We make aids for elderly people and sell them through dealers, who also install and service them.
We want a companion robot for the home: a touchscreen on a wheeled body, with a tray, that comes when called and links its user to carers.

1. We plan 2,000 a year.
2. It works in small flats: at most 480 mm wide and deep, also while turning on the spot, at most 1,200 mm high and 25 kg.
3. It drives at about 0.7 m/s on indoor floors, over 8 mm door sills and up 1:12 ramps.
4. It runs six hours at a mean 40 W, then charges itself. Our dock has two sprung contacts 60 mm apart, 55 mm above the floor, and an infrared beacon.
5. The screen measures at least 12 inches, its centre 850 to 1,050 mm above the floor. It turns through at least 40 degrees, to face people standing or in bed. It mounts on VESA 75, so that dealers can exchange it.
6. The screen stays put when power fails, and presses a trapped finger with 50 N at most.
7. The tray carries 2 kg. A spilt 200 ml cup must not reach the electronics.
8. Weak hands can call for help with 5 N, without using the screen. A 10 N press on the screen must not lift a wheel.
9. It must not drive down stairs, forward or backward.
10. A stop button ends all driven motion but leaves calls working. With power lost on a ramp, the robot must not run away.
11. A carer can lift it over a step by one hold.
12. Dealers change the battery and reach the base's electronics with hand tools, leaving the body in place.

Our shop machines, welds and assembles; regular suppliers cast, mould, stamp, fold, print, coat, wind springs, cut foam and build circuit boards.

The designer's answer:

## What the numbers ask

I plan for 22 kg, plus 2 kg on the tray.

- **Ramp.** Starting uphill at 0.5 m/s² with rolling resistance of 0.03 takes 24 × 9.81 × (0.083 + 0.03) + 24 × 0.5 = 39 N, or 19 N per drive wheel.
- **Head.** About 1.4 kg, 40 mm from its hinge: 0.55 N m.
- **Energy.** 40 W for six hours is 240 Wh.
- **Lift.** The hold carries 216 N.

## Four layout choices

| Question | Chosen | Rejected, and why |
|---|---|---|
| Wheels | Drive axle in the middle, four castors, each drive wheel on a swinging bogie with a front castor | All six on a rigid frame: a drive wheel hangs free over a dip. Three wheels with the axle 60 mm forward: a 420 mm base then sweeps 2 × (210 + 60) = 540 mm |
| Body | Steel column, plastic covers | Load-bearing shells: none comes off without taking the head down |
| Head tilt | Worm gear | Spur gearmotor: the head's 0.55 N m can drive it back when power fails, so it needs a brake in a 60 mm neck |
| Laser scanner | In a slot 212 mm up, under the body | On the head: it tilts with the screen and looks over low furniture |

## Keeping the drive wheels on the floor

The bogie pivots 76 mm ahead of the axle. Its castor touches the floor 48 mm further forward. Leverage alone gives the drive wheel about 55 × 48/124 = 21 N of body weight. With its own 2.1 kg and a little of the bogie it presses with about 43 N. At a friction of 0.5 that grips with 22 N against the 19 needed, which leaves nothing for a damp floor.

So a preloaded coil spring stands between bogie and chassis, 31 mm behind the pivot. Its 1.7 mm wire and 6.5 coils give 9.07 N/mm. Squeezed by 8 mm, it makes 72.6 N × 31 mm = 2.25 N m. This adds 2,250 × (1/124 + 48/(124 × 204)) = 22 N, so each wheel carries about 65 N and grips with 32 N.

The bogie swings 4 degrees castor up and 7 down. Slopes on its roof then land on the chassis plate. A rubber buffer on each castor arm catches the body when it nods forward.

| Axis | Needed | Available |
|---|---|---|
| Drive wheel | 19 N × 70 mm = 1.3 N m | Hub motor, 3 N m rated; 570 deg/s gives 0.70 m/s |
| Head tilt | 0.55 N m plus friction | 0.1 N m × 40 × 0.4 = 1.6 N m; 170 rpm / 40 gives 25 deg/s |

## A head that holds still and gives way

The single-start worm has a lead angle of 4.8 degrees. It holds while friction in the mesh exceeds about 0.08. A slip clutch between worm wheel and shaft protects fingers and teeth: 250 N × 0.32 × 2 faces × 12.7 mm = 2 N m, over three times the head's moment. At the teeth that is 2 N m / 20 mm = 100 N, or about 26 MPa of bending in a bronze rim 10 mm wide.

The 8 mm shaft runs in two 688 bearings. A pin in a curved slot stops the head 2 degrees past its ±25 degree range. Two arms join the shaft to a 2 mm carrier with four M4 threads on 75 × 75 mm.

## From the floor to the carrying hand

Four 14 mm posts rise from the 4 mm chassis plate through the scanner's slot. The scanner sits ahead of them and sees about 250 degrees. On the posts stands a folded column with a crossplate for tray and neck.

Above the tray, a 32 × 6 mm steel arch carries both the neck and the lifting hand. It is weakest at the neck's screw holes, where 23 mm of width remains. Counting on no thrust or clamping at the feet, whose screws sit 97 mm further out, a 4 mm arch would see 108 N × 97 mm / 61 mm³ = 172 MPa, against a yield of 235, which leaves little for a jerk. At 6 mm it sees 172 × (4/6)² = 76 MPa. The 2 mm come out of the play above the liner, so the hand keeps its room.

## Stairs, spills and lost power

A depth camera under the chest watches the floor from 0.25 m ahead; a controlled stop takes about 0.2 m. Eight downward sensors guard the rest. The front pair looks 193 mm ahead of the axle, and a front castor touches at most 160 mm ahead. That leaves 33 mm for a 30 mm stop at the reduced speed of 0.25 m/s. Three millimetres are too few, and at a slanting edge a castor turned toward it leaves a lead of only about 6 mm. After each turn, reversal or lift it creeps its first 100 mm at 0.025 m/s, which stops it within 30 × 0.025/0.25 = 3 mm, until the castors trail.

A rim closes the open edge of each tray deck, 12 mm high in front and 6 mm behind. Without it only the pocket between the decks would hold a spill, about 75 ml. With it the tray holds 26,500 mm² × 12 mm + 75 ml = 390 ml on the level, and about 240 ml on the way down a 1:12 ramp.

A fixed lid roofs the base. The gutter round it holds about 160 ml and drains through both wheel wells.

The stop button drops the drive relay and two brake relays, and cuts the tilt supply. The brake relays also drop when power is lost. They short the motors' phases, so the motors brake themselves.

## Pieces and processes

At 2,000 a year moulds pay for the visible covers. Stamping dies and die castings do not pay, so the frame is laser-cut and folded.

| Pieces | Material | Process and what it asks |
|---|---|---|
| Skirt, dome, lid, shells, tray, liner, neck and head covers | PC-ABS V0 | Moulded; mostly 2 to 3 mm walls, draft, brass sleeves under machine screws |
| Call buttons, wheel guards | ABS | Moulded |
| Loudspeaker horns, camera window, dock panel | PC | Moulded |
| Chassis, deck, column, arch, brackets, battery hoops | Mild steel S235 | Laser-cut, most folded, powder coated; inside bends of one thickness |
| Bogies, yokes, axle caps, cheeks, crossbars, head arms | Aluminium 6061-T6 | Milled, few settings |
| Bridge posts | Free-cutting steel | Turned, zinc plated |
| Worm, tilt shaft, clutch hub | Steel C45 | Turned |
| Worm wheel | Phosphor bronze | Turned and hobbed |
| Charge contacts | Brass C260 | Laser-cut, nickel plated |

We buy hub motors, castors, gearmotor, battery, motor driver, computers, scanner, cameras, loudspeakers and display.

## Cables

Motor leads leave through the axles and have slack for the bogies. One trunk rises through a chimney behind the scanner and along the column. Power to the head goes up one leg of the arch and video up the other. Both have a loop at the hinge.

## Building and servicing

The bogies are built upside down on the bench, then clamped against their springs and screwed under the chassis. Boards, battery, deck, scanner, skirt and lid follow. Then come column, tilt unit, tray, shells and head.

The dome and its service cover go on last, because they come off first. Two screws free the service cover at its back and four more free the dome. Its 298 mm opening clears the body's 294 mm foot. It rises to the waist and leaves forward, while the waist passes through the gap that the service cover filled, 201 mm wide at its narrowest. The battery comes out below after four hatch screws and four cradle screws.

## Check against the brief

| Target | Verdict |
|---|---|
| 2,000 a year | Not shown yet: the processes suit it, but the hours to mill 4,000 bogies a year and the cost of the moulds must be worked out |
| 480 mm, 1,200 mm, 25 kg | Size met: 420 mm, or 470 with the wider base, also when turning; 1,060 mm at any tilt. Mass to be weighed: 22 kg planned, but the pieces as drawn come to about 23.1 kg before cables, which adds 5% to the loads above and turns no verdict. With the wider base the 4 mm chassis plate adds 1.1 kg as its radius grows from 203 to 228 mm, which leaves 25 − 24.2 = 0.8 kg for cables, brakes and wider covers; any excess must come out of the steel frame |
| 0.7 m/s | Met: 0.70 |
| 1:12 ramp | Met on a dry floor: 19 N needed, about 32 N of grip |
| 8 mm sill | To be tested: a 50 mm castor wheel needs a push of 1.08 times its load, for two 2 × 27 × 1.08 = 58 N of the 64 N of grip. A drive wheel needs a friction of 32.5 / 62 = 0.52 at the edge, over the 0.5 counted on, so it must take the sill at a run or get grippier tyres |
| Six hours | Met: 25.6 V × 12 Ah = 307 Wh, 7.7 h at 40 W when new; aged to 80% it gives 6.1 h and is due for exchange |
| Dock | Met: 40 × 12 mm pads, 60 mm apart, 55 mm up, with a beacon receiver |
| Screen size, height, tilt, mount | Met: 13.3 inches; centre 932 to 952 mm up; 50 degrees; VESA 75 |
| Screen stays put | To be tested: grease and vibration lower the friction; if the screen sinks, a thicker worm must flatten the lead angle |
| 50 N on a finger | To be tested: (2 + 0.55) N m / 66 mm = 39 N at the lower rim, but over 50 N within 2.55 N m / 50 N = 51 mm of the hinge, so the gap behind the screen must be closed to fingers there, or the clutch set weaker |
| 2 kg tray | Met: 20 N on its front edge bends the 3.5 mm deck with about 5 MPa, where PC-ABS yields near 50 |
| 200 ml spill | To be tested: the tray's rims hold 390 ml on the level and 240 ml down a 1:12 ramp, but a splash or a hard stop can throw some over them, past the open slots in chest and back, which need hoods if any gets in |
| Call with 5 N | Met: 2.6 N |
| 10 N on the screen | Met by estimate: it takes 16 N off each front castor's 27, or 15 N off 19 with the castors turned round |
| Stairs | To be tested, at every angle to the edge: the creep leaves only about 6 − 3 = 3 mm, so on the wider base the sensors should move out further than the castors |
| Stop button | Met: both drives and the tilt are cut, calls stay powered |
| Power lost on a ramp | Missed: it creeps down at about 0.1 m/s, and needs holding brakes to stand still |
| One-hand lift | Met by estimate: 76 of 235 MPa in the arch, so a jerk may double the load |
| Dealer service | Met: six screws open the base, and a short key reaches the two boards under the lid; eight screws free the battery |

Three weak spots remain. A push of about 9 N from behind at head height makes the robot nod onto its buffers, and so does a stop on the way down a 1:12 ramp. With the castors turned under, 22 × 9.81 × 0.1 = 22 N m tips it over, or 23 N at the screen, so nobody may lean on it. The base must grow to 470 mm, its front castors 25 mm further forward, its rear ones 25 mm further back and its downward sensors a little more than 25 mm further out, for 22 × 9.81 × 0.125 = 27 N m, or 28 N at the screen. Ballast up to the 25 kg allowed would give only 25 × 9.81 × 0.125 = 31 N m, or 32 N, so leaning stays forbidden; whether a warning is enough for frail users is a question still open with you. Shorted motors brake but do not hold, so it must be parked on the level. Each drive wheel needs a brake that a spring closes when power goes or the stop is pressed, holding at least (25 + 2) × 9.81 × 0.083 × 0.07 / 2 = 0.8 N m, with a hand release for rolling a dead robot out of the way; a downhill stop with it has to be tested.

Steadiness and holding on a ramp are missed until the wider base and the brakes are worked out. The wider base puts the front castors' contact 73 mm ahead of the pivots instead of 48, which changes the bogies' leverage and springs, and it moves the skirt, dome, dock panel and sensor leads. It doesn't cure the nod: for that the pivots must move forward too, or the springs be weaker. The brakes need room at the wheels, a supply and their hand release. The model that follows has neither, and both hold up its release.

design.py (build123d, millimetres) builds the pieces and their assembly, and ends with product, the parts list, where each made piece names the folder of its shop programs. Its other words: bodies: what moves as one, the first standing still; joins: how the copies of a body hold; joints: a tree, each at 0 in the pose drawn; stops: copies that meet at the end of a range; couples: gears, screws, belts and cables; rolls: how it runs on the floor; springs: their two ends; order: each copy with the way it comes from, and how far; show: about six seconds of the product at work; along: threaded on before the wire is fixed; bends: pressed aside as the other moves; carries: the load of its use; yearly: how many are made in a year; spec: the ratings, loads, sizes and flows of such a product; drives: what moves each axis; tools: tool points with their payload; harnesses: wires and cables with their ends, holds and runs, cut to length. Part 1 of 4:

FILE: design.py
"""Care companion robot: touchscreen head on a worm-driven hinge, hourglass body with tray and carrying arch, round base on two hub wheels."""
import functools
import math

from build123d import *


# ---- Mouldings
WALL, THIN, MID = 3, 2.5, 2  # large shells, small covers, and how deep in the wall a boss is rooted
DRAFT = math.tan(math.radians(1))
GAP, BOND = 0.3, 0.1  # seam between two covers; glue line
BOSS_3, BOSS_4 = (6, 2.3), (8, 3.3)  # outside and pilot for 2.9 and 4.2 thread-forming screws
LIMITER_3, LIMITER_4, LIMITER_GRIP = (3.3, 4.5), (4.5, 6), 0.1  # bore and outside of the brass sleeves that take a machine screw's clamp
INSERT = (4, 5, 8)  # heat-set: thread, hole, length
LAP, LAP_PLAY = WALL / 2, 0.15  # where two covers overlap, each keeps half of the wall

# ---- Base covers
BASE_R, SKIRT_Z, SEAM_Z, DOME_Z = 210, 28, 80, 200
REVEAL, TONGUE, TONGUE_PLAY = 1, (1.2, 0.95, 4), 0.6  # the dome's rim floats above the skirt's, round a tongue: root, tip, height
DOME_LINE = [(BASE_R, SEAM_Z + REVEAL), (208, 100), (204, 120), (197, 142), (187, 165), (175, 185), (163, DOME_Z)]  # radius, height
# The dome is a ring that lifts off over the body's foot. A fixed lid roofs the base, and sheds a spill into a gutter under their seam.
LID_R, LID_GAP = 148, 1
CROWN, COLLAR_Z = math.tan(math.radians(2)), 206  # the top's fall; top of the collar round each opening
GUTTER_W, GUTTER_Z, GUTTER_BRIM = 12, 179, 193  # it holds 160 ml
SPOUT_X, SPOUT_D, SPOUT_Z = LID_R + GUTTER_W / 2, 7, 153  # it drains to the floor through both wheel wells
LIDAR_PLAY, LIDAR_GASKET = 1, (5, 1, 2)  # width, squeeze on the lidar, thickness
EDGE_ANGLE, EDGE_SLOT, EDGE_SLOT_Z = 38, (13, 2.5), 68  # the skirt's sensor openings, each side of the front: a slot over two holes
EDGE_HOLE, EDGE_PITCH, EDGE_HOLE_Z = 5, 15, 59
BEZEL_AT, BEZEL_TILT, BEZEL = (0, -198, 116), 11, (54, 32)
SONAR_D, SONAR_PITCH = 16, 24
ROCKER_D = 23  # main switch in the service cover
COVER_W, COVER_LAP, COVER_POSTS = 208, 4, [(-70, 160), (70, 160)]  # service cover; the gap that it leaves in the dome passes the waist
DOCK_Z, DOCK_FACE, DOCK = 55, 200, (108, 22)  # recess for the charge contacts
PAD, PAD_X, PAD_STUDS = (40, 12, 1.5), 30, 22  # charge contacts
HATCH, HATCH_R, HATCH_T, HATCH_SCREWS = (128, 204), 48, 1, (148, 90)  # opening under the battery
SKIRT_SCREWS = [(0, -192)] + [(s * x, y) for x, y in ((174, -84), (191, 35), (44, 176)) for s in (-1, 1)]
DOME_BOSS, DOME_BOSS_R, DOME_BOSS_ANGLES = (9, INSERT[1]), 196, (25, 137)  # each way from the front: a driver reaches them through the castors' openings
LID_SCREWS = [(s * x, y) for x, y in ((80, -72), (84, 84)) for s in (-1, 1)]
TRUNK_AT, TRUNK_D = (0, 2), 36  # cable chimney through the lidar slot

# ---- Body
FOOT_Z, ARCH_Z, FACE_Y, CREASE_R = 229, 803, 45, 5
BODY_LINE = [(147, FOOT_Z), (133, 250), (115, 275), (102, 300), (93, 330), (89, 365), (90, 400), (95, 440), (106, 482), (121, 528),
             (136, 572), (146, 615), (150, 660), (148, 700), (141, 737), (127, 766), (104, 787), (70, 798), (35, 802), (8, ARCH_Z)]  # radius, height
FACE_LINE = [(160, 238), (123, 264), (103, 280), (85, 300), (74, 320), (66, 340), (59, 365), (53, 400), (48, 450), (FACE_Y, 540)]  # flat of front and back: depth, height
CHEST_LINE = [(102, 452), (113, 457), (123, 466), (132, 481), (139, 500), (148, 528), (157, 565), (164, 605), (169, 654), (170, 712)]  # radius, height
CHEST_AXIS, BACK_AXIS = 66, 83  # each bulge turns about an axis this far past the middle
HEART = [(0, 584), (75, 640), (75, 679), (58, 690), (30, 690), (0, 660)]  # right half
HEART_STEP, HEART_DEEP = 6, 2.5
EYE_X, EYE_Z, EYE_D, EYE_SEAT = 32, 654, 41, 75
HEART_SLOTS, HEART_SLOT = [(44, 680.5, 0), (64, 657, 90), (27, 620, 37)], (8, 4)  # x, z, slant
PIR_Z, PIR_D = 682, 13
STAIR_AT, STAIR_TILT = (0, -58, 490), 50  # the slot under the chest: a depth camera looks down through it at the floor ahead
DEPTH_AT, DEPTH_TILT, DEPTH_WINDOW = (0, -82, 298), 34, (83, 21)
WINDOW_T, LENS_T = 1.5, 0.5
SHELL_GAP, SHELL_TONGUE = 0.5, 3  # the seam between front and back
SEAM_SCREWS = [(s * x, y, z) for x, y, z in ((98, -18, 779), (121, -28, 247)) for s in (-1, 1)]  # they close it at the arch and at the foot
STOP_Z, STOP_Y, STOP_WELL, STOP_HOLE = 610, 73, 48, 16.2  # stop button in the back
TRAY_Z, SHELF_Z, POCKET_Z, TRAY_LIP = 697, 710, 680, 4  # front deck, rear deck, floor of the pocket between them
POCKET_FRONT, POCKET_BACK, TRAY_R = 12, 24, CHEST_LINE[-1][0] + 1
POCKET_END = (108, -20)
TRAY_RIM = (12, 6)  # height of the rim round the front and the rear deck: they keep a spilt cup on the tray, also on a ramp
LINER_FRONT = [(132, POCKET_Z), (131, 700), (125, 732), (111, 761), (90, 779), (55, 790), (0, 793)]  # right half, outside
LINER_WAIST = [(124, POCKET_Z), (123, 700), (117, 730), (104, 754), (85, 769), (52, 779), (0, 782)]
LINER_REAR = [(115, POCKET_Z), (114, 700), (110, 728), (100, 750), (82, 766), (51, 777), (0, 780)]
LINER_WAIST_Y = -25
LINER_RIBS, LINER_RIB_PITCH = 6, 17  # they pass the carrying hand's load to the arch frame

# ---- Neck and head (head sizes: x across, y up the screen, z out of it)
HEAD_AT, HEAD_LEAN = (0, -30, 948), 15
TILT_Y, TILT_Z, TILT_RANGE = -7, 885, 25
NECK_W, NECK_FRONT, NECK_BACK, NECK_SEAM, NECK_Z, NECK_R, BARREL_R = 60, -11, 37, 2, 795, 7, 25
NECK_WALL, NECK_TOP, NECK_PLAY, NECK_FRONT_SCREWS, NECK_REAR_SCREWS = 2, 909, 0.8, (856,), (818, 880)
HEAD_SIZE, HEAD_SIDE_R, HEAD_TOP_R, HEAD_CORNER_R = (333, 232), 1900, 1200, 37
FRAME_FRONT, FRAME_BACK, FRAME_W, CHIN_W, HEAD_SEAM, HEAD_BACK = 0.5, -3, 10.5, 16, -14, -30
GLASS_T, LIT, LCD = 1.1, (292, 164), (300, 178, 4)
NOTCH, NOTCH_Y, NOTCH_R, NOTCH_DEEP, NOTCH_RIM = 88, 100, 9, -10, 5  # camera window in the top edge
TICK_X, TICK = 17, (8, 2)  # two teeth of the frame in the window's lower edge
LENS_X, LENS_Y, LENS_D = 59, 96.5, 13.5
APERTURE_Y, APERTURE_D, CAMERA_GLASS_D = 105.5, 6.4, 8  # the colour camera's clear spot in the window
TAIL_AT, TAIL = (-151.5, 65), (0.3, 4.5, 4)  # flex tail of the touch sensor
BUTTON_X, BUTTON_Y, BUTTON_D, POD_D, POD_FRONT = 166, -33, 32, 39, 5
POD_LIP = POD_FRONT - 0.7 * THIN
BUTTON_SCREWS = (-8, 26)  # from the button's centre
CARRIER_Z, CARRIER_T, CARRIER_SCREWS = -10, 2, (200, 198)
HEAD_SCREWS = [(s * x, y) for x, y in ((132, 96), (132, -96), (156, 35)) for s in (-1, 1)]
KEY_BOARD_Z, KEY_H, KEY_TRAVEL, STEM_Z = -12.5, 9.5, 0.25, -1.4
BUTTON_FLANGE = POD_LIP - 0.4  # the button floats, so that no sum of tolerances holds its switch down
CARRIER_BACK = CARRIER_Z - CARRIER_T
HINGE_CABLE_X, CARRIER_TIE_Y, KEY_TIE = 24.5, -6, (92, 8)

# ---- Running gear, all of it
# On each side a bogie carries the hub wheel and the front castor; the rear castors are fixed. So all six wheels stay down on a sill or at the foot of a ramp.
# The pivots lie 70 ahead of the body's weight. Behind each, a preloaded coil spring presses the hub wheel on the floor, for grip.
# A rubber buffer on each castor arm catches the body if it nods forward.
WHEEL_D, WHEEL_W, TRACK = 140, 45, 310
AXLE_Z, AXLE_D, AXLE_FLAT, AXLE_END = WHEEL_D / 2, 15, 6.5, 91  # the flat lies this far below the centre
CASTOR_SWING, CASTOR_H, CASTOR_D, CASTOR_TRAIL = 94, 60, 50, 18
CASTOR_SHIFT = (-1, 3)  # of a front castor in the skirt's floor, as its bogie swings
BOGIE_X, BOGIE_W, BOGIE_NOSE, BOGIE_RIDGE = 104, 24, -136, (-20, 13)
CASTOR_ARM_T, CASTOR_ARM_BACK, CASTOR_ARM_END, CASTOR_ARM_SCREWS = 8, -103, 14, (-112, -127)
CASTOR_ARM_TOP = CASTOR_H + CASTOR_ARM_T
BUFFER_AT, BUFFER = (80, -126), (20, 17)  # across, and its free height: it carries nothing at rest, and is squeezed 3.5 at the stop
SPRING_D, SPRING_WIRE, SPRING_COILS, SPRING_FREE, SPRING_FITTED = 13, 1.7, 6.5, 30.5, 22.5
SPRING_Y, SPRING_POCKET, SPRING_SEAT = -45, 18, (14, 2)  # the spring leans freely in the pocket; its seat: across, deep
SPRING_SCREW = (5, 8, 8.5, 4)  # ISO 4762: thread, length, head, key; its head centres the spring under the chassis plate
BOGIE_RANGE, WHEEL_RISE = (-4, 7), 10  # castor up, castor down: at each end a slope of the bogie's roof lands on the chassis plate
PIVOT_Y, PIVOT_PIN, PIVOT_HOLE = -76, (8, 45), 7.97  # ISO 2338 m6, pressed into the yoke
BUSH, BUSH_FLANGE = (8.05, 10, 10), (15, 1)  # bore when fitted, outside, length; across, thick
YOKE_GAP, YOKE_LEG, YOKE_T, YOKE_Z, YOKE_WEB = BOGIE_W + 2 * BUSH_FLANGE[1] + 0.2, 9.4, 28, 45, 6.5
YOKE_SCREWS, PIN_DEPTH = (YOKE_GAP + YOKE_LEG, 18), 7
CLAMP_W, CLAMP_TOP, CLAMP_SCREWS, CLAMP_SLOT = 38, 90, (12, 25), AXLE_D + 0.1
CAP_T, CAP_TONGUE = 12, AXLE_D - 0.1
CAP_Z = CASTOR_H - 1 - CAP_T  # the cap stays 1 off the bogie, so its screws squeeze the axle
HOLDER_D, HOLDER_SCREWS, HOLDER_THREAD = 40, (22, 22), 9
FRONT_CASTORS, REAR_CASTORS, PIVOTS, SPRINGS = ([(s * x, y) for s in (-1, 1)] for x, y in ((66, -142), (110, 110), (BOGIE_X, PIVOT_Y), (BOGIE_X, SPRING_Y)))
LOCATING_PIN, YOKE_PINS = (3, 10, 0.6), [(x + s * YOKE_SCREWS[0] / 2, y) for x, y in PIVOTS for s in (-1, 1)]  # ISO 8752

# ---- Frame, all of it
PLATE_Z, PLATE_T, PLATE_R = 85, 4, 203
PLATE_TOP, SPRING_Z = PLATE_Z + PLATE_T, PLATE_Z - SPRING_FITTED
DECK_Z, DECK_T = PLATE_TOP + 40, 2
DECK_TOP = DECK_Z + DECK_T
POSTS, POST_D, POST_THREAD, BRIDGE_Z, BRIDGE_T = (150, 96), 14, 12, 236, 3
FLOOR_Z, FLOOR_R, FLOOR_SCREWS = 224, 142.5, (30, 90)
COLUMN_W, COLUMN_LIP, COLUMN_FRONT, COLUMN_BACK, COLUMN_T = 84, 130, -28, 24, 1.5
CROSS_Z, CROSS_T, CROSS_W, CROSS_D = 666, 3, 244, 68
FRONT_SCREWS = [(s * x, y, z) for x, y, z in ((28, COLUMN_FRONT, 345), (28, COLUMN_FRONT, 442), (100, -CROSS_D / 2, 640)) for s in (-1, 1)]
REAR_SCREWS = [(s * x, y, z) for x, y, z in ((55, COLUMN_BACK, 370), (55, COLUMN_BACK, 450), (92, CROSS_D / 2, 652)) for s in (-1, 1)]
TRAY_SCREWS = [(s * 100, y) for s in (-1, 1) for y in (-8, 12)]
SPEAKER_W, SPEAKER_PITCH = 52, 42
SPEAKER_SCREWS = [(s * EYE_X + i * SPEAKER_PITCH / 2, -EYE_SEAT, EYE_Z + k * SPEAKER_PITCH / 2) for s in (-1, 1) for i in (-1, 1) for k in (-1, 1)]
MIC_Y, MIC_DUCT_Y, MIC_GASKET = 75, 76.4, (4, 12, 2)  # foam, squeezed to 1.4
MICS = [(s * x, z, s * slant) for x, z, slant in HEART_SLOTS[1:] for s in (-1, 1)]  # behind the heart's four lower slots
MIC_SCREWS = [(x, -MIC_Y, z) for x, z in ((-66, 640), (0, 608), (66, 640))]

PLATE_SLOT, GUARD_SCREWS = (WHEEL_W + 7, WHEEL_D + 6), (284, 162)
CLAMP_ROOM, CLAMP_ROOM_X, CLAMP_HOOD = (50, 70), 115, 18  # the axle clamp rises through the plate, under a hood of the wheel guard
DECK_POSTS = [(s * x, y) for s in (-1, 1) for x, y in ((87, -55), (106, 62))]
DECK_W, DECK_FRONT, DECK_BACK = 228, -83, 93
EAR_X, EAR_Y, EAR_Z, EAR_W = 46, -88, 148, 16  # two ears of the deck carry the lidar's bracket; the lidar drops out between them
COLUMN_Z, TENON, MORTISE = BRIDGE_Z + BRIDGE_T, (12, 2.5), (2.2, 12.4)  # two tenons at each end of the column place the plates for welding
TENONS = [(s * (COLUMN_W - COLUMN_T) / 2, 0) for s in (-1, 1)]
ARCH_T, ARCH_Y, ARCH_TOP = 6, (2, 34), 790
ARCH_X, ARCH_FOOT, ARCH_FOOT_X, ARCH_FOOT_Z = 132, (16, 50), 114, CROSS_Z + CROSS_T + ARCH_T / 2
ARCH_LINE = [(ARCH_X, ARCH_FOOT_Z), (ARCH_X, 716), (110, 758), (64, ARCH_TOP - ARCH_T / 2)]  # right half, centre line
ARCH_SCREWS, ARCH_PINS = ([(s * ARCH_FOOT_X, y) for s in (-1, 1) for y in places] for places in ((-9, 18), (7,)))  # each foot is pinned and screwed flat on the crossplate
GROMMET, PLATE_GROMMET = (18, 14, 23), (25, 19, 28)  # hole, bore, rim; the plugs of motors and battery pass the larger
TIE_SLOT, TIE_SPAN = (3, 5), 9  # a pair of slots leaves a bridge for a cable tie
MOTOR_TIES, SUPPLY_TIES, LEAD_HOLES, REAR_HOLE = [(-72, -66), (72, -66)], [(94, 46), (100, -60)], [(-75, -104), (75, -104)], (-77, 140)
DECK_TIES, REAR_TIE, BATTERY_TIE = [(s * 60, y) for s in (-1, 1) for y in (-4, -76)], (-60, 72), (-32, 128)
COLUMN_TIES, COLUMN_TIE_Y = (315, 410, 480, 585), 4
WEB_GROMMETS, SIDE_GROMMET, STAIR_GROMMET, CROSS_TIE_X = (275, 605), (-3, 640), (-3, 450), 82  # heights; y, z
ARCH_SLOPE = Vector(ARCH_LINE[3]) - Vector(ARCH_LINE[2])
ARCH_TIES = [(ARCH_LINE[0][0], 695, 90), (ARCH_LINE[2][0] + ARCH_SLOPE.X / 2, ARCH_LINE[2][1] + ARCH_SLOPE.Y / 2, math.degrees(math.atan2(ARCH_SLOPE.Y, ARCH_SLOPE.X)))]  # x, z, heading

# ---- Battery and electronics, all of it
BATTERY, CRADLE_Z, HOOP_T, FOAM = (120, 150, 74), 33, 1.5, (110, 30, 5)
BATTERY_Z, BATTERY_PORT = CRADLE_Z + HOOP_T + FOAM[2], 18  # its socket lies this high in its back, in reach of the hatch
CRADLE_SCREWS, STRAP_SCREWS = (48, 180), (22, 180)
PCB_T = 1.6
POWER_AT, POWER_BOARD, POWER_HOLES = (0, 140, PLATE_Z + 10), (124, 76), (114, 66)
CONTROL_AT, CONTROL_BOARD, CONTROL_HOLES = (0, 56, DECK_Z + 8), (100, 60), (90, 50)
BRAKE_AT, BRAKE_BOARD, BRAKE_HOLES = (118, -114, PLATE_Z + 10), (48, 44), (40, 36)
BODY_BOARD_Z, BODY_BOARD, BODY_HOLES = 395, (70, 64), (60, 54)
MIC_LINE = [(50, 602), (73, 622), (73, 667), (59, 667), (59, 627)]  # right half of the microphone board, round the loudspeakers
DRIVER_AT, DRIVER, DRIVER_HOLES = (0, -143, PLATE_TOP), (120, 62, 26), (100, 76)
COMPUTER, COMPUTER_HOLES, NAV_AT, APP_Z = (100, 68), (92, 60), (0, -46, DECK_Z + 8), 515
LIDAR_AT, LIDAR, LIDAR_R, LIDAR_Z, LIDAR_HOLES = (0, -113), (58, 54), 8, DECK_TOP + 40, (66, 26)
RANGER, RANGER_HOLES = (28, 12, 28), 20  # infrared distance sensor
DROP_PLACES = [(0, 8, 195), (180, 25, 186), (0, 54, 195), (180, 62, 195)]  # pairs in front, behind, and ahead of and behind the drive wheels: heading, angle each way, radius
EDGE_R, EDGE_FACE = 195, 205
DEPTH_CAMERA, DEPTH_GAP, STAIR_GAP, DEPTH_HOLES = (90, 24, 24), 6, 4, 28
BRACKET_SCREWS = [(s * 10, z) for z in (345, 476) for s in (-1, 1)]
DISPLAY_AT, DISPLAY_BOARD, DISPLAY_HOLES = (0, 65), (90, 50), (82, 42)
CAMERA_Y, CAMERA_BAR, CAMERA_HOLES = 101, (140, 18, 6.5), 60
LCD_PORT = (88, DISPLAY_AT[1])

# ---- Tilt drive, all of it: 25:1 gearmotor and a 40:1 worm, 1,000:1 in all
MODULE, TEETH, GEAR_W, BACKLASH = 1, 40, 10, 0.1
WORM_D, WORM_LEAD, WORM_L, WORM_Y = 11.8, math.pi * MODULE, 14, TILT_Y + 26
WORM_ROOT, WORM_HUB, WORM_SHOULDER, WORM_BORE = WORM_D - 2.5 * MODULE, 9, 6.8, 7
HELIX = math.degrees(math.atan(MODULE / WORM_D))
GEAR_PITCH_R = MODULE * TEETH / 2 / math.cos(math.radians(HELIX))
# Slip clutch: two dry linings are bonded to the wheel's web, sunk out of reach of the teeth's grease. They rub on the hub and on a keyed washer.
LINING, WHEEL_WEB, WHEEL_RECESS = (20, 30, 1), (0.5, 3), 31  # bore, outside, thickness; from, to; across
HUB_D, HUB_FACE, HUB_NOSE, HUB_END = 32, WHEEL_WEB[1] + LINING[2], 1.5, 12.5
DISC, CLUTCH_NUT = (10.2, 20, 0.5, 0.7), (16, 5)  # DIN 2093 C20: bore, outside, thickness, height when set (1.15 free); flats, height
WASHER_T, WASHER_PLAY, SHAFT_FLATS = 1, 0.15, 8.5
WASHER_X = WHEEL_WEB[0] - LINING[2]
DISC_X = WASHER_X - WASHER_T - DISC[3]  # where the two discs meet
NUT_X = DISC_X - DISC[3] - WASHER_T
# Angle sensor: beside the steel bearing and clutch, the ring gives the low-field chip 35 mT along its rim and 3.25 times that across it, which its side-shaft trim evens out.
# Its marked pole is bonded in line with the hub pin. Zero and scale are learnt at the two hard stops.
MAGNET, MAGNET_X, SLEEVE_BORE, SLEEVE_L, SENSE_R = (10.05, 20, 3), -12.5, 8.03, 4, 13.3
ARM_PIN, HUB_PIN, PIN_X = (3, 20, 0.6), (4, 30, 0.75), 9  # ISO 8752: diameter, length, taper
SHAFT_END, SHAFT_D, SHAFT_MID, SHAFT_L = 7, 8, 10, 86
SLIP, TIGHT = 0.02, 0.005  # play of a sliding or bonded fit; oversize of a k5 bearing seat
TILT_BEARING, WORM_BEARING = (8, 10.6, 16, 5), (5, 6.9, 11, 5)  # 688 and 685: bore, inner ring, outside, width
WORM_SEAT = WORM_BEARING[2] + SLIP
WAVE = (12.8, 15.6, 0.2, 0.9)  # wave washer behind the right bearing, which floats: bore, outside, thickness, height when set (1.9 free)
TILT_SEATS = {-1: TILT_BEARING[3], 1: TILT_BEARING[3] + WAVE[3]}  # depth in the left and the right cheek
CHEEK_X, CHEEK_T, CHEEK_R = 13, 8, 19
CHEEK_FEET, CHEEK_TIE = (12, 27), (11, 841)
CHEEK_TIE_HOLES = [(CHEEK_TIE[0] + s * 3.5, CHEEK_TIE[1]) for s in (-1, 1)]
CROSSBAR, CROSSBAR_HOLES = (2 * CHEEK_X, 27, 6), 20
WHEEL_NOTCH = (12, 6, 2)  # in the worm bridge: width, depth, corner
MOTOR_Z, MOTOR_D, MOTOR_L, MOTOR_HOLES, MOTOR_SHAFT, MOTOR_PILOT = TILT_Z - 25, 24.4, 50, 17, 4, 7
WORM_Z, WORM_TOP, SET_SCREW_Z = MOTOR_Z + CROSSBAR[2] + 1.1, TILT_Z + 11, MOTOR_Z + 10  # the worm floats 0.1 over its thrust washer
DOWEL, DOWEL_PITCH, DOWEL_HOLES, DOWEL_DEPTH = (3, 12), 9, (2.97, 3.02), 5  # ISO 2338 m6, tight in the cheek: they set the worm's centre distance
CHEEK_SCREWS, CHEEK_DOWELS = ([(WORM_Y + s * pitch / 2, z + CROSSBAR[2] / 2) for s in (-1, 1) for z in (MOTOR_Z, WORM_TOP)] for pitch in (CROSSBAR_HOLES, DOWEL_PITCH))
FOOT_THREAD, EDGE_THREAD = 12, 7
STOP_R, STOP_PIN, STOP_PIN_HOLE, STOP_PIN_DEPTH = 12.5, (4, 10), 3.97, 6  # ISO 8734, pressed into a blind hole of the hub
STOP_SLOT, STOP_ANGLE = (5, 5.5), TILT_RANGE + 2  # it runs in the right cheek: width, depth; hard stops, 2 degrees past the working range
STOP_ARC = STOP_ANGLE - math.degrees((STOP_SLOT[0] - STOP_PIN[0]) / 2 / STOP_R)
ANGLE_AT, ANGLE_BOARD, ANGLE_HOLES = (-1.5, 853.4), (13, 42), 15
ANGLE_CHIP, ANGLE_TAB = (TILT_Y - ANGLE_AT[0], TILT_Z - SENSE_R - ANGLE_AT[1]), (4, 8.5)  # a tab of the board holds the chip right under the axis
MOUNT, MOUNT_Y, ARM_T, ARM_FOOT = 75, -39, 10, 6  # head mount: VESA 75, four M4

# ================================================================ Shapes that several pieces share
UP = (Align.CENTER, Align.CENTER, Align.MIN)
DOWN = (Align.CENTER, Align.CENTER, Align.MAX)
HEAD = Location(HEAD_AT, (90 - HEAD_LEAN, 0, 0))
HINGE = (HEAD.inverse() * Location((0, TILT_Y, TILT_Z))).position  # the tilt axis in the head's own frame
SONAR = Location(BEZEL_AT, (90 - BEZEL_TILT, 0, 0))
MAIN_SWITCH = Rotation(0, 0, 180) * SONAR
DOCK_PANEL = Location((0, DOCK_FACE, DOCK_Z), (90, 180, 0))
DEPTH_PLANE = Plane(Location(DEPTH_AT, (90 - DEPTH_TILT, 0, 0)))
DEPTH_BACK = DEPTH_PLANE.offset(-DEPTH_GAP - DEPTH_CAMERA[2])
STAIR_PLANE = Plane(Location(STAIR_AT, (90 + STAIR_TILT, 0, 180)))
STAIR_BACK = STAIR_PLANE.offset(-STAIR_GAP - DEPTH_CAMERA[2])
DROPS = [Rotation(0, 0, heading + s * angle) * Location((0, -radius)) for heading, angle, radius in DROP_PLACES for s in (-1, 1)]
DOME_SCREWS = [Rotation(0, 0, s * angle) * Location((0, -DOME_BOSS_R)) for angle in DOME_BOSS_ANGLES for s in (-1, 1)]
BRAKES = [(s * BRAKE_AT[0], BRAKE_AT[1]) for s in (-1, 1)]
EDGES = [Rotation(0, 0, s * EDGE_ANGLE) * Location((0, -EDGE_R)) for s in (-1, 1)]
EDGE_HOLES = [place * Location((s * EDGE_PITCH / 2, EDGE_R - BASE_R, EDGE_HOLE_Z), (90, 0, 0)) for place in EDGES for s in (-1, 1)]


def grid(pitch, at=(0, 0)):
    """The four corners of a hole pattern."""
    return [(at[0] + sx * pitch[0] / 2, at[1] + sy * pitch[1] / 2) for sx in (-1, 1) for sy in (-1, 1)]


def both_sides(half):
    """A right half that ends on the centre line, and its mirror image."""
    return half + [(-x, y) for x, y in reversed(half) if x]


def inward(points, by, closed=False):
    """The points of a curve, moved to its left."""
    curve = Edge.make_spline([Vector(p) for p in points], periodic=closed)
    ways = [curve.tangent_at(Vector(p)) for p in points]
    return [(x - by * way.Y, y + by * way.X) for (x, y), way in zip(points, ways)]


def turned(profile):
    """A solid about Z from (radius, height) corners."""
    with BuildPart() as solid:
        with BuildSketch(Plane.XZ):
            Polygon(*profile, align=None)
        revolve(axis=Axis.Z)
    return solid.part


def peg(d, z0, z1, slope=DRAFT):
    """A drafted round, d across at z0 and wider toward z1."""
    return turned([(0, z0), (d / 2, z0), (d / 2 + slope * abs(z1 - z0), z1), (0, z1)])


def boss(size, tip, root):
    """A hollow screw boss, drafted inside and out."""
    grow = abs(root - tip) * DRAFT * 0.6
    return turned([(size[1] / 2, tip), (size[0] / 2, tip), (size[0] / 2 + grow, root), (size[1] / 2 - grow, root)])


def pad(size, radius, z0, z1, slope=DRAFT):
    """A drafted block with round corners (radius None: round ends), of that size at z0 and wider toward z1."""
    with BuildPart() as block:
        for z, grow in ((z0, 0), (z1, slope * abs(z1 - z0))):
            with BuildSketch(Plane.XY.offset(z)):
                if radius:
                    RectangleRounded(size[0] + 2 * grow, size[1] + 2 * grow, radius + grow)
                else:
                    SlotOverall(size[0] + 2 * grow, size[1] + 2 * grow)
        loft(ruled=True)
    return block.part


def grown(size, by):
    return size[0] + 2 * by, size[1] + 2 * by


def at_z(points, z):
    return [Location((p[0], p[1], z)) for p in points]


def facing_front(x, y, z):
    """A place whose z points to the front and whose y points up."""
    return Location((x, y, z), (90, 0, 0))


def facing_back(x, y, z):
    return Location((x, y, z), (90, 180, 0))


def facing_down(x, y, z):
    return Location((x, y, z), (180, 0, 0))


def facing_side(side, x, y, z):
    """A place at side * x whose z points to that side and whose y points up."""
    return Location((side * x, y, z), (90, side * 90, 0))


def ring(bore, outside, z0, z1):
    return turned([(bore / 2, z0), (outside / 2, z0), (outside / 2, z1), (bore / 2, z1)])


def bent(line, t):
    """The section of sheet along a centre line, bent with an inside radius of its thickness."""
    points = [Vector(p) for p in line]
    normals = [Vector(a.Y - b.Y, b.X - a.X).normalized() for a, b in zip(points, points[1:])]
    turns = list(zip([normals[0]] + normals, normals + [normals[-1]]))
    mitres = [(a + b) * (t / 2 / (1 + a.dot(b))) for a, b in turns]
    with BuildSketch() as section:
        Polygon(*[p - m for p, m in zip(points, mitres)], *[p + m for p, m in zip(points, mitres)][::-1], align=None)
        for p, m, (a, b) in list(zip(points, mitres, turns))[1:-1]:
            inside = math.copysign(1, a.cross(b).Z)
            for side, radius in ((inside, t), (-inside, 2 * t)):
                fillet(section.vertices().sort_by_distance(p + m * side)[0], radius)
    return section.sketch


def tie_slots():
    with BuildSketch() as slots:
        with GridLocations(TIE_SPAN, 0, 2, 1):
            SlotOverall(TIE_SLOT[1], TIE_SLOT[0], rotation=90)
    return slots.sketch


def tapped(d, pitch, depth):
    """A blind tapped hole below z = 0, drilled three pitches deeper than its thread."""
    core, floor = (d - pitch) / 2, -depth - 3 * pitch
    return turned([(0, 0), (d / 2, 0), (d / 2, -depth), (core, -depth), (core, floor), (0, floor - 0.6 * core)])


def drilled(d, depth):
    """A blind hole below z = 0."""
    return turned([(0, 0), (d / 2, 0), (d / 2, -depth), (0, -depth - 0.3 * d)])


def limiter_hole(size):
    """Through a wall that lies about z = 0."""
    return peg(size[1] - LIMITER_GRIP, -1.5 * WALL, 1.5 * WALL, 0)


def lead_in(d):
    """The chamfer at the mouth of a bore below z = 0."""
    return turned([(0, 0), (d / 2 + 0.3, 0), (d / 2, -0.3), (0, -0.3)])


# ================================================================ Base covers
@functools.cache
def skirt_form(inset):
    """A tub."""
    with BuildPart() as form:
        with BuildSketch(Plane.XZ) as profile:
            Polygon((0, SKIRT_Z + inset), (BASE_R - 1 - inset, SKIRT_Z + inset), (BASE_R - inset, SEAM_Z + inset), (0, SEAM_Z + inset), align=None)
            fillet(profile.vertices().group_by(Axis.Y)[0].sort_by(Axis.X)[-1], 4 - inset)
        revolve(axis=Axis.Z)
    return form.part


def skirt_wells(grow):
    with BuildPart() as wells:
        with Locations(*SKIRT_SCREWS):
            add(peg(10 + 1.6 * grow, PLATE_Z - WALL + grow, SKIRT_Z - 1 + grow))
    return wells.part


def dock_form(inset):
    """The flaring cup of the dock panel, its floor on z = 0."""
    wider = 0.75 * (THIN - inset)
    return pad(grown(DOCK, wider), 4 + wider, inset - THIN, 14 + inset, 0.25)


def skirt_moulding():
    inside, (root, tip, high) = BASE_R - WALL, TONGUE
    with BuildPart() as skirt:
        add(skirt_form(0))
        add(skirt_form(WALL), mode=Mode.SUBTRACT)
        add(turned([(inside, SEAM_Z), (inside + root, SEAM_Z), (inside + tip + 0.05, SEAM_Z + high), (inside + 0.05, SEAM_Z + high)]))  # tongue for the dome
        add(skirt_wells(WALL))
        add(skirt_wells(0), mode=Mode.SUBTRACT)
        with Locations(*[(x, y, PLATE_Z) for x, y in SKIRT_SCREWS]):
            add(limiter_hole(LIMITER_4), mode=Mode.SUBTRACT)
        with Locations(*grid(HATCH_SCREWS)):
            add(peg(BOSS_3[0], SKIRT_Z + 10, SKIRT_Z + 1))
            add(peg(BOSS_3[1], SKIRT_Z + 11, SKIRT_Z - 1, DRAFT / 2), mode=Mode.SUBTRACT)
        with BuildSketch(Plane.XY.offset(SKIRT_Z)):
            RectangleRounded(*HATCH, HATCH_R)
            with Locations(*DROPS):
                RectangleRounded(20, 12, 4)
            with GridLocations(TRACK, 0, 2, 1):
                RectangleRounded(WHEEL_W + 8, WHEEL_D - 10, 6)
            with Locations(*REAR_CASTORS):
                Circle(CASTOR_SWING / 2)
            with Locations(*[(x, y + sum(CASTOR_SHIFT) / 2) for x, y in FRONT_CASTORS]):
                SlotCenterToCenter(CASTOR_SHIFT[1] - CASTOR_SHIFT[0], CASTOR_SWING, rotation=90)
        extrude(amount=WALL + 0.5, both=True, mode=Mode.SUBTRACT)
        with BuildSketch(Plane.XZ.offset(150)):
            with Locations(*[(s * (BASE_R - WALL / 2) * math.sin(math.radians(EDGE_ANGLE)), EDGE_SLOT_Z) for s in (-1, 1)]):
                SlotOverall(*EDGE_SLOT)
        extrude(amount=30, mode=Mode.SUBTRACT)
        add(DOCK_PANEL * dock_form(-BOND), mode=Mode.SUBTRACT)
    return skirt.part


def make_skirt():
    with BuildPart() as skirt:
        add(skirt_moulding())
        with Locations(*EDGE_HOLES):  # drilled along each edge sensor's line of sight
            Cylinder(EDGE_HOLE / 2, 2 * WALL, align=DOWN, mode=Mode.SUBTRACT)
    return skirt.part


@functools.cache
def dome_skin(inset):
    line = inward(DOME_LINE, inset)
    with BuildPart() as form:
        with BuildSketch(Plane.XZ) as profile:
            with BuildLine():
                corner = (DOME_LINE[-1][0] - inset / 2, DOME_Z - inset)
                Spline(*line[:-1], corner)
                Polyline(corner, (0, corner[1] + CROWN * corner[0]), (0, line[0][1]), line[0])
            make_face()
            fillet(profile.vertices().sort_by_distance(corner)[0], 5 - inset)
        revolve(axis=Axis.Z)
    return form.part


def lid_opening():
    return peg(2 * (LID_R + LID_GAP), COLLAR_Z, GUTTER_Z)


def dome_rebate():
    """Room for the skirt's tongue"""
    return peg(2 * (BASE_R - WALL + TONGUE[1] + TONGUE_PLAY), SEAM_Z + TONGUE[2] + REVEAL, SEAM_Z - 1, 0.05)


def drip_lip():
    """Hangs round the dome's opening, over the lid's gutter"""
    return peg(2 * (LID_R + LID_GAP + MID), GUTTER_BRIM + 1, DOME_Z - 1)


def cover_plan(grow):
    """The service cover's piece of the dome, seen from above"""
    with BuildPart() as plan:
        with Locations((0, LID_R)):
            add(pad(grown((COVER_W, BASE_R), grow), 12 + grow, SEAM_Z - 2, DOME_Z + 50))
    return plan.part


def cover_room(play):
    """The cover's edge lies on a ledge of the dome, so that drips stay outside"""
    with BuildPart() as room:
        add(cover_plan(3 * play))
        add(dome_skin(LAP + play), mode=Mode.SUBTRACT)
        add(cover_plan(3 * play - COVER_LAP))
    return room.part


def cover_form(inset):
    with BuildPart() as form:
        add(dome_skin(inset))
        with Locations(*COVER_POSTS):  # wells down to two pillars, outside the body's foot
            add(peg(10 + 1.6 * inset, DECK_Z + WALL - inset, DOME_Z + 1), mode=Mode.SUBTRACT)
    return form.part


def make_service_cover():
    """Comes off with the body in place"""
    with BuildPart() as cover:
        add(cover_form(0))
        add(cover_form(WALL), mode=Mode.SUBTRACT)
        add(drip_lip())
        add([lid_opening(), dome_rebate(), MAIN_SWITCH * bezel_form(-BOND)], mode=Mode.SUBTRACT)
        add(cover_room(0), mode=Mode.INTERSECT)
        with Locations(*at_z(COVER_POSTS, DECK_Z)):
            add(limiter_hole(LIMITER_4), mode=Mode.SUBTRACT)
    return cover.part


def bezel_form(inset):
    """The flaring cup of a bezel, its floor on z = 0."""
    return pad(grown(BEZEL, 1.5 - 0.75 * inset), None, inset - 2, 14 + inset, 0.25)


def make_dome():
    """With the service cover off and its four screws out, it lifts to the waist and comes away forward."""
    with BuildPart() as post:  # a boss for an insert, tied to the wall by a rib
        add(boss(DOME_BOSS, PLATE_TOP, DOME_Z))
        with Locations(Location((0, -DOME_BOSS[0] - 3), 90)):
            add(pad((17, 1.2), None, PLATE_TOP + 2, DOME_Z, 0.6 * DRAFT))
    with BuildPart() as room:
        add(dome_skin(WALL))
        with Locations(*DOME_SCREWS):
            add(post.part, mode=Mode.SUBTRACT)
    with BuildPart() as dome:
        add(dome_skin(0))
        add(room.part, mode=Mode.SUBTRACT)
        add(drip_lip())
        add([lid_opening(), dome_rebate(), SONAR * bezel_form(-BOND)], mode=Mode.SUBTRACT)
        add(cover_room(LAP_PLAY), mode=Mode.SUBTRACT)
    return dome.part


def lid_form(inset):
    """A crowned roof with a gutter round it, and a collar round all that passes it."""
    rim, brim, floor, lean = LID_R - inset, LID_R + GUTTER_W + inset, GUTTER_Z - inset, (DOME_Z - GUTTER_Z) * DRAFT
    top = lambda r: (r, DOME_Z - inset + CROWN * (DOME_LINE[-1][0] - r))
    with BuildPart() as form:
        add(turned([top(0), top(rim), (rim + lean, floor), (brim - lean, floor), (brim, GUTTER_BRIM + inset), (BASE_R + inset, GUTTER_BRIM + inset),
                    (BASE_R + inset, PLATE_TOP - inset), (0, PLATE_TOP - inset)]))
        with Locations(TRUNK_AT):
            add(peg(TRUNK_D + 2 * (WALL - inset), FLOOR_Z - 1 + inset, GUTTER_BRIM))
        with Locations(*grid(POSTS)):
            add(peg(POST_D + 1 + 2 * (WALL - inset), COLLAR_Z + inset, GUTTER_BRIM))
        with Locations(LIDAR_AT):
            add(pad(grown(LIDAR, LIDAR_PLAY + WALL - inset), LIDAR_R + LIDAR_PLAY + WALL - inset, COLLAR_Z + inset, GUTTER_BRIM))
        with Locations(*LID_SCREWS):  # wells down to the deck
            add(peg(17 - 2 * inset, COLLAR_Z - inset, GUTTER_BRIM))
            add(peg(10 + 1.6 * inset, DECK_TOP + WALL - inset, COLLAR_Z + 1), mode=Mode.SUBTRACT)
        with Locations((-SPOUT_X, 0), (SPOUT_X, 0)):
            add(peg(SPOUT_D + 1.2 * inset, SPOUT_Z - WALL + inset, GUTTER_Z + 1), mode=Mode.SUBTRACT)
    return form.part


def make_dome_lid():
    with BuildPart() as lid:
        add(lid_form(0))
        add(lid_form(WALL), mode=Mode.SUBTRACT)
        with Locations(*at_z(LID_SCREWS, DECK_TOP)):
            add(limiter_hole(LIMITER_4), mode=Mode.SUBTRACT)
    return lid.part


def make_lidar_gasket():
    """Closed-cell foam, stuck on the lid's collar."""
    width, squeeze, t = LIDAR_GASKET
    with BuildPart() as gasket:
        with BuildSketch():
            RectangleRounded(*grown(LIDAR, width - squeeze), LIDAR_R + width - squeeze)
            RectangleRounded(*grown(LIDAR, -squeeze), LIDAR_R - squeeze, mode=Mode.SUBTRACT)
        extrude(amount=t)
    return gasket.part


def bezel(d, places):
    with BuildPart() as cup:
        add(bezel_form(0))
        add(SONAR.inverse() * dome_skin(0), mode=Mode.INTERSECT)
        add(bezel_form(2), mode=Mode.SUBTRACT)
        with Locations(*[(x, 0) for x in places]):
            Cylinder(d / 2, 6, mode=Mode.SUBTRACT)
    return cup.part


def make_sonar_bezel():
    return bezel(SONAR_D + 2 * BOND, (-SONAR_PITCH / 2, SONAR_PITCH / 2))


def make_switch_bezel():
    return bezel(ROCKER_D, (0,))


def make_dock_panel():
    """Carries the charge contacts."""
    with BuildPart() as panel:
        add(dock_form(0))
        add(DOCK_PANEL.inverse() * skirt_form(0), mode=Mode.INTERSECT)
        add(dock_form(THIN), mode=Mode.SUBTRACT)
        with Locations((-PAD_X, 0), (PAD_X, 0)):
            with GridLocations(PAD_STUDS, 0, 2, 1):
                Hole(3.2 / 2)
    return panel.part


def make_charge_contact():
    with BuildPart() as contact:
        with BuildSketch():
            RectangleRounded(*PAD[:2], 3)
            with GridLocations(PAD_STUDS, 0, 2, 1):
                Circle(3 / 2, mode=Mode.SUBTRACT)
        extrude(amount=PAD[2])
    return contact.part


def make_battery_hatch():
    with BuildPart() as hatch:
        with BuildSketch() as outline:
            RectangleRounded(*grown(HATCH, 3), HATCH_R + 3)
            RectangleRounded(*grown(HATCH_SCREWS, 6), 6)
            with Locations(*grid(HATCH_SCREWS)):
                Circle(3.4 / 2, mode=Mode.SUBTRACT)
        extrude(amount=HATCH_T)
    return hatch.part


def guard_form(inset):
    """A hood over a drive wheel and its axle clamp, standing on z = 0"""
    with BuildPart() as form:
        with Locations(Location((0, 0, AXLE_Z + WHEEL_RISE - PLATE_TOP), (0, 90, 0))):
            Cylinder(WHEEL_D / 2 + 6 - inset, 2 * WHEEL_W)
        add(pad((WHEEL_W + 10 - 2 * inset, 2 * WHEEL_D), 5, 70, -inset), mode=Mode.INTERSECT)
        with Locations((CLAMP_ROOM_X - TRACK / 2, 0)):
            add(pad(grown(CLAMP_ROOM, 2 - inset), 6 - inset, CLAMP_HOOD - inset, -inset))
    return form.part


def make_wheel_guard():
    with BuildPart() as guard:
        add(guard_form(0))
        with Locations((GUARD_SCREWS[0] / 2 - TRACK / 2, 0)):
            add(pad((14, GUARD_SCREWS[1] + 12), 5, WALL, 0))
        add(guard_form(2), mode=Mode.SUBTRACT)
        with Locations(*grid(GUARD_SCREWS, (-TRACK / 2, 0))[2:]):
            add(limiter_hole(LIMITER_4), mode=Mode.SUBTRACT)
        with Locations((SPOUT_X - TRACK / 2, 0, SPOUT_Z - PLATE_TOP)):  # the lid's spout passes here
            Cylinder(SPOUT_D / 2 + WALL, 4 * WALL, mode=Mode.SUBTRACT)
    return guard.part


def floor_form(inset):
    rim = FLOOR_R
    return turned([(0, FLOOR_Z + inset), (rim - 4 - inset / 2, FLOOR_Z + inset), (rim - inset, FOOT_Z - 1 + inset / 3), (rim - inset, FOOT_Z + inset), (0, FOOT_Z + inset)])


def make_body_floor():
    """The ceiling of the lidar slot"""
    with BuildPart() as floor:
        add(floor_form(0))
        add(floor_form(THIN), mode=Mode.SUBTRACT)
        with PolarLocations(88, 6):  # ribs
            add(pad((84, 1.4), None, FOOT_Z + 4, FLOOR_Z + THIN))
        with Locations(*grid(FLOOR_SCREWS)):
            add(boss(BOSS_3, BRIDGE_Z, FLOOR_Z + THIN))
        with Locations(*grid(POSTS)):
            Cylinder(POST_D / 2 + 0.5, BRIDGE_Z, align=UP, mode=Mode.SUBTRACT)
        with Locations(TRUNK_AT):
            Cylinder(TRUNK_D / 2, BRIDGE_Z, align=UP, mode=Mode.SUBTRACT)
    return floor.part


# ================================================================ Body covers
# Each "form" is the solid inside a cover's skin; the same form, inset by the wall, hollows it.
@functools.cache
def chest(inset, axis):
    """The bulge of the chest or the back."""
    line = inward(CHEST_LINE, inset)
    with BuildPart() as bulge:
        with BuildSketch(Plane(Location((0, axis, 0), (0, 0, -160)) * Rotation(90, 0, 0))):
            with BuildLine():
                Spline(*line)
                Polyline(line[-1], (0, line[-1][1]), (0, line[0][1]), line[0])
            make_face()
        revolve(axis=Axis((0, axis, 0), (0, 0, 1)), revolution_arc=140)
    return bulge.part


@functools.cache
def hourglass(inset):
    """Half of the turned body, flattened on its face."""
    line, face, past = inward(BODY_LINE, inset), [(-y, z) for y, z in inward(FACE_LINE, inset)], inset / WALL
    upright = (inset - FACE_Y, face[-1][1])
    with BuildPart() as half:
        with BuildSketch(Plane(Rotation(0, 0, 165) * Rotation(90, 0, 0))):
            with BuildLine():
                Spline(*line)
                Polyline(line[-1], (0, line[-1][1]), (0, line[0][1]), line[0])
            make_face()
        revolve(axis=Axis.Z, revolution_arc=210)
        with BuildSketch(Plane.YZ.offset(-BASE_R)):
            with BuildLine():
                Spline(*face[:-1], upright, tangents=[(0.82, 0.57), (0, 1)])
                Polyline(upright, (upright[0], ARCH_Z + 10), (past, ARCH_Z + 10), (past, DOME_Z), (face[0][0], DOME_Z), face[0])
            make_face()
        extrude(amount=2 * BASE_R, dir=(1, 0, 0), mode=Mode.INTERSECT)
        if not inset:
            fillet([e for e in half.edges() if e.center().Y < -FACE_Y / 2 and e.center().Z > FOOT_Z + WALL], CREASE_R)
    return half.part


def body_form(inset, axis, top):
    with BuildPart() as form:
        add(chest(inset, axis))
        with Locations((0, 7 - FACE_Y, top + inset)):
            Box(2 * BASE_R, BASE_R, top, align=(Align.CENTER, Align.MAX, Align.MAX), mode=Mode.INTERSECT)
        add(hourglass(inset))
    return form.part

def heart(grow, depth):
    """One step of the heart-shaped recess."""
    with BuildPart() as recess:
        with BuildSketch(Plane.XZ.offset(FACE_Y)) as outline:
            Polygon(*both_sides(HEART), align=None)
            if grow:
                offset(amount=grow, kind=Kind.INTERSECTION)
            fillet(outline.vertices(), 5)
        extrude(amount=80)
        add(chest(0, CHEST_AXIS + depth), mode=Mode.SUBTRACT)
    return recess.part


def heart_slots():
    with BuildPart() as slots:
        with Locations(*[facing_front(s * x, -MIC_DUCT_Y, z) * Rotation(0, 0, s * slant) for x, z, slant in HEART_SLOTS for s in (-1, 1)]):
            add(pad(HEART_SLOT, None, -0.5, 30, 0.6 * DRAFT))
    return slots.part


def mouth(grow):
    """The scoop under the chest: its back leans over, and its floor falls away to the front."""
    with BuildPart() as scoop:
        with BuildSketch(STAIR_PLANE.offset(-grow)):
            SlotOverall(*grown(DEPTH_WINDOW, 0.8 * grow + GAP))
        with BuildSketch(Plane(Location((0, STAIR_AT[1] - 23, STAIR_AT[2] - 13), (90, 0, 180)))):
            SlotOverall(*grown(DEPTH_WINDOW, grow + 10.5))
        loft(ruled=True)
    return scoop.part


def seam_outline(inset, y=0):
    """The body's outline where its two shells meet."""
    line = inward(BODY_LINE, inset)
    with BuildSketch(Plane.XZ.offset(-y)) as outline:
        with BuildLine():
            Spline(*line)
            Polyline(line[-1], (0, line[-1][1]), (0, line[0][1]), line[0])
        make_face()
        mirror(about=Plane.YZ)
    return outline.sketch


def seam_tongue():
    with BuildPart() as tongue:
        extrude(seam_outline(LAP), amount=SHELL_TONGUE, dir=(0, 1, 0))
        extrude(seam_outline(WALL - 0.2), amount=SHELL_TONGUE, dir=(0, 1, 0), mode=Mode.SUBTRACT)
        split(bisect_by=Plane.XY.offset(FOOT_Z + 5))
    return tongue.part


def seam_wells(wall, depth=110):
    """Wells in the rear shell."""
    with BuildPart() as wells:
        with Locations(*[facing_front(x, -y, z) for x, y, z in SEAM_SCREWS]):
            add(peg(6.5 + 2 * wall, max(THIN - 1.5 * wall, 0), depth, 0.6 * DRAFT))
    return wells.part


def arch_outline(half, y, inset=0, bottom=POCKET_Z):
    """The arch's opening across the body at y."""
    right, *crown, left = inward(both_sides(half), inset)
    line = [(right[0], POCKET_Z), *crown, (left[0], POCKET_Z)]
    with BuildSketch(Plane.XZ.offset(-y)) as outline:
        with BuildLine():
            Spline(*line)
            Line(line[-1], line[0])
        make_face()
        if bottom > POCKET_Z:
            with Locations((0, bottom)):
                Rectangle(2 * BASE_R, BASE_R, align=(Align.CENTER, Align.MIN), mode=Mode.INTERSECT)
    return outline.sketch


def neck_hole(side):
    with BuildPart() as hole:
        with BuildSketch(Plane.XY.offset(NECK_Z - 2)) as outline:
            reach = (-NECK_FRONT if side < 0 else NECK_BACK) + NECK_PLAY
            Polygon(*both_sides([(NECK_W / 2 + NECK_PLAY - (NECK_SEAM - y) * DRAFT * 0.6, y) for y in (SHELL_TONGUE + 1, -reach)]), align=None)
            fillet(outline.vertices().group_by(Axis.Y)[0], NECK_R)
        extrude(amount=20, dir=(0, 0, 1))
    return hole.part


@functools.cache
def front_form(inset):
    with BuildPart() as form:
        add(body_form(inset, CHEST_AXIS, TRAY_Z))
        for step in (0, 1):
            add(heart(inset * 0.8 - step * HEART_STEP, (step + 1) * HEART_DEEP + inset), mode=Mode.SUBTRACT)
        add(mouth(inset), mode=Mode.SUBTRACT)
        for out, wider in ((-inset, -0.3 * inset), (12, 9)):  # the depth camera's recess runs level, the way the mould opens
            with BuildSketch(DEPTH_PLANE.offset(out)):
                with Locations((0, -out * math.tan(math.radians(DEPTH_TILT)))):
                    SlotOverall(*grown(DEPTH_WINDOW, inset + wider + GAP))
        loft(ruled=True, mode=Mode.SUBTRACT)
    return form.part


def make_front_shell():
    with BuildPart() as room:  # the inside, less the bosses and microphone ducts that stand in it
        add(front_form(WALL))
        with Locations(*[facing_front(*at) for at in FRONT_SCREWS]):
            add(boss(BOSS_4, 0, 45), mode=Mode.SUBTRACT)
        with Locations(*[facing_front(*at) for at in SPEAKER_SCREWS + MIC_SCREWS + SEAM_SCREWS]):
            add(boss(BOSS_3, 0, 40), mode=Mode.SUBTRACT)
        with Locations(*[facing_front(x, -MIC_DUCT_Y, z) * Rotation(0, 0, slant) for x, z, slant in MICS]):
            add(pad(grown(HEART_SLOT, 2), None, 0, 25), mode=Mode.SUBTRACT)
    with BuildPart() as shell:
        add(front_form(0))
        add(room.part, mode=Mode.SUBTRACT)
        add(seam_tongue())
        extrude(arch_outline(LINER_FRONT, -30, -GAP, TRAY_Z - TRAY_LIP), amount=90, dir=(0, -1, 0), mode=Mode.SUBTRACT)
        add([neck_hole(-1), heart_slots()], mode=Mode.SUBTRACT)
        with BuildSketch(Plane.XZ.offset(EYE_SEAT - 5)):
            with Locations((-EYE_X, EYE_Z), (EYE_X, EYE_Z)):
                Circle(EYE_D / 2 + 0.4)
            with Locations((0, PIR_Z)):
                Circle(PIR_D / 2 + BOND)
        extrude(amount=40, mode=Mode.SUBTRACT)
        with BuildSketch(DEPTH_PLANE, STAIR_PLANE):
            SlotOverall(*grown(DEPTH_WINDOW, -3))
        extrude(amount=6, dir=(0, 1, 0), both=True, mode=Mode.SUBTRACT)
    return shell.part


@functools.cache
def rear_form(inset):
    """The back, drawn facing the front like its mate"""
    with BuildPart() as form:
        add(body_form(inset, BACK_AXIS, SHELF_Z - 2))
        for x, y, z in REAR_SCREWS:
            with Locations(facing_front(x, -y, z)):
                add(peg(10 + 1.6 * inset, WALL - inset, 60), mode=Mode.SUBTRACT)
        with Locations(facing_front(0, -STOP_Y, STOP_Z)):
            add(peg(STOP_WELL + 1.2 * inset, -inset, 20, 0.5), mode=Mode.SUBTRACT)
    return form.part


def make_rear_shell():
    with BuildPart() as room:
        add(rear_form(WALL))
        add(seam_wells(1.8), mode=Mode.SUBTRACT)
    with BuildPart() as shell:
        add(rear_form(0))
        add(room.part, mode=Mode.SUBTRACT)
        split(bisect_by=Plane.XZ.offset(SHELL_GAP))
        extrude(seam_outline(LAP - LAP_PLAY), amount=SHELL_TONGUE + GAP, dir=(0, -1, 0), mode=Mode.SUBTRACT)  # rebate over the front shell's tongue
        add(seam_wells(1.7, 33))
        add(seam_wells(0), mode=Mode.SUBTRACT)
        with Locations(*[facing_front(x, -y, z) for x, y, z in SEAM_SCREWS]):
            Cylinder(3.2 / 2, 3 * THIN, mode=Mode.SUBTRACT)
        extrude(arch_outline(LINER_REAR, -30, -3 * GAP, SHELF_Z - TRAY_LIP), amount=90, dir=(0, -1, 0), mode=Mode.SUBTRACT)
        add(neck_hole(1), mode=Mode.SUBTRACT)
        with Locations(*[facing_front(x, -y, z) for x, y, z in REAR_SCREWS]):
            add(limiter_hole(LIMITER_4), mode=Mode.SUBTRACT)
        with Locations(facing_front(0, -STOP_Y, STOP_Z)):
            Cylinder(STOP_HOLE / 2, 3 * WALL, mode=Mode.SUBTRACT)
        with BuildSketch(Plane.XZ.offset(35)):  # air comes in under the computer and leaves at its upper end
            with Locations((0, 410), (0, 552)):
                with GridLocations(0, 8, 1, 4):
                    SlotOverall(50, 3)
        extrude(amount=50, mode=Mode.SUBTRACT)
    return shell.part


def liner_form(inset):
    """The tunnel under the arch: it flares toward the front."""
    with BuildPart() as form:
        loft([arch_outline(half, y, inset) for half, y in ((LINER_FRONT, -FACE_Y), (LINER_WAIST, LINER_WAIST_Y), (LINER_REAR, FACE_Y))], ruled=True)
    return form.part


def pocket_lean(z):
    return (SHELF_Z - z) * 2 * DRAFT


def under_decks(drop, back):
    """All that lies so far under the tray's two decks and so far behind the riser between them."""
    low, high = TRAY_Z - drop, SHELF_Z - drop
    with BuildPart() as below:
        with BuildSketch(Plane.YZ):
            Polygon((-120, CROSS_Z), (100, CROSS_Z), (100, high), *[(POCKET_BACK - pocket_lean(z) + back, z) for z in (high, low)], (-120, low), align=None)
        extrude(amount=BASE_R, both=True)
    return below.part


def make_arch_liner():
    """Its feet stand on the tray's decks, bonded and sealed all along."""
    with BuildPart() as rib:  # it ends in a ramp, to slide under the arch frame
        for y, width, top in ((-40, 2.6, 0.4), (ARCH_Y[1], 1.2, -0.35), (42, 1, -9)):
            with BuildSketch(Plane.XZ.offset(-y)):
                with Locations((0, ARCH_TOP - ARCH_T + top)):
                    Rectangle(width, 20, align=(Align.CENTER, Align.MAX))
        loft(ruled=True)
    with BuildPart() as liner:
        add(liner_form(0))
        with GridLocations(LINER_RIB_PITCH, 0, LINER_RIBS, 1):
            add(rib.part)
        add(liner_form(THIN), mode=Mode.SUBTRACT)
        add(under_decks(-BOND, -BOND), mode=Mode.SUBTRACT)
    return liner.part


def tray_well(inset, top):
    """The pocket between the decks, seen as a solid."""
    with BuildPart() as well:
        for z in (POCKET_Z - inset, top):
            lean = pocket_lean(z) - inset
            x, y = POCKET_END[0] - lean, POCKET_END[1] + 1.8 * lean
            with BuildSketch(Plane.XY.offset(z)) as section:
                with BuildLine():
                    arc = ThreePointArc((-x, y), (0, POCKET_FRONT + lean), (x, y))
                    Polyline(arc @ 1, (x, POCKET_BACK - lean), (-x, POCKET_BACK - lean), arc @ 0)
                make_face()
                fillet(section.vertices().group_by(Axis.Y)[0], 3 - lean)
        loft(ruled=True)
    return well.part


def tray_rim(side):
    """Closes the open edge of a deck, from one foot of the arch liner to the other."""
    axis, z, half, high = (CHEST_AXIS, TRAY_Z, LINER_FRONT[1][0], TRAY_RIM[0]) if side < 0 else (-BACK_AXIS, SHELF_Z, LINER_REAR[1][0] - 2.5, TRAY_RIM[1])
    outer, lean = TRAY_R - 0.2, high * DRAFT
    inner = outer - THIN
    with BuildPart() as rim:
        with Locations((0, axis)):
            add(turned([(inner, z - 1), (outer, z - 1), (outer - lean, z + high), (inner + lean, z + high)]))
        with Locations((0, side * (FACE_Y + BOND), z)):
            Box(2 * half, BASE_R, 4 * high, align=(Align.CENTER, Align.MAX if side < 0 else Align.MIN, Align.CENTER), mode=Mode.INTERSECT)
    return rim.part


def make_tray():
    front, waist, rear = LINER_FRONT[1][0], LINER_WAIST[1][0], LINER_REAR[1][0] - 0.5
    with BuildPart() as tray:
        add(under_decks(0, 0))
        add(under_decks(TRAY_LIP - 0.5, THIN), mode=Mode.SUBTRACT)
        add(tray_well(THIN, TRAY_Z - 1))
        add(tray_well(0, TRAY_Z + 1), mode=Mode.SUBTRACT)
        with BuildSketch(Plane.XY.offset(CROSS_Z)):  # the decks end over the two bulges and under the liner's feet
            Polygon(*both_sides([(front, -120), (front, -FACE_Y), (waist, LINER_WAIST_Y), (rear, FACE_Y), (rear, 100)]), align=None)
            for y in (CHEST_AXIS, -BACK_AXIS):
                with Locations((0, y)):
                    Circle(TRAY_R, mode=Mode.INTERSECT)
        extrude(amount=60, dir=(0, 0, 1), mode=Mode.INTERSECT)
        add([tray_rim(-1), tray_rim(1)])
        with Locations(*TRAY_SCREWS):
            add(boss(BOSS_3, CROSS_Z + CROSS_T, POCKET_Z - THIN))
    return tray.part
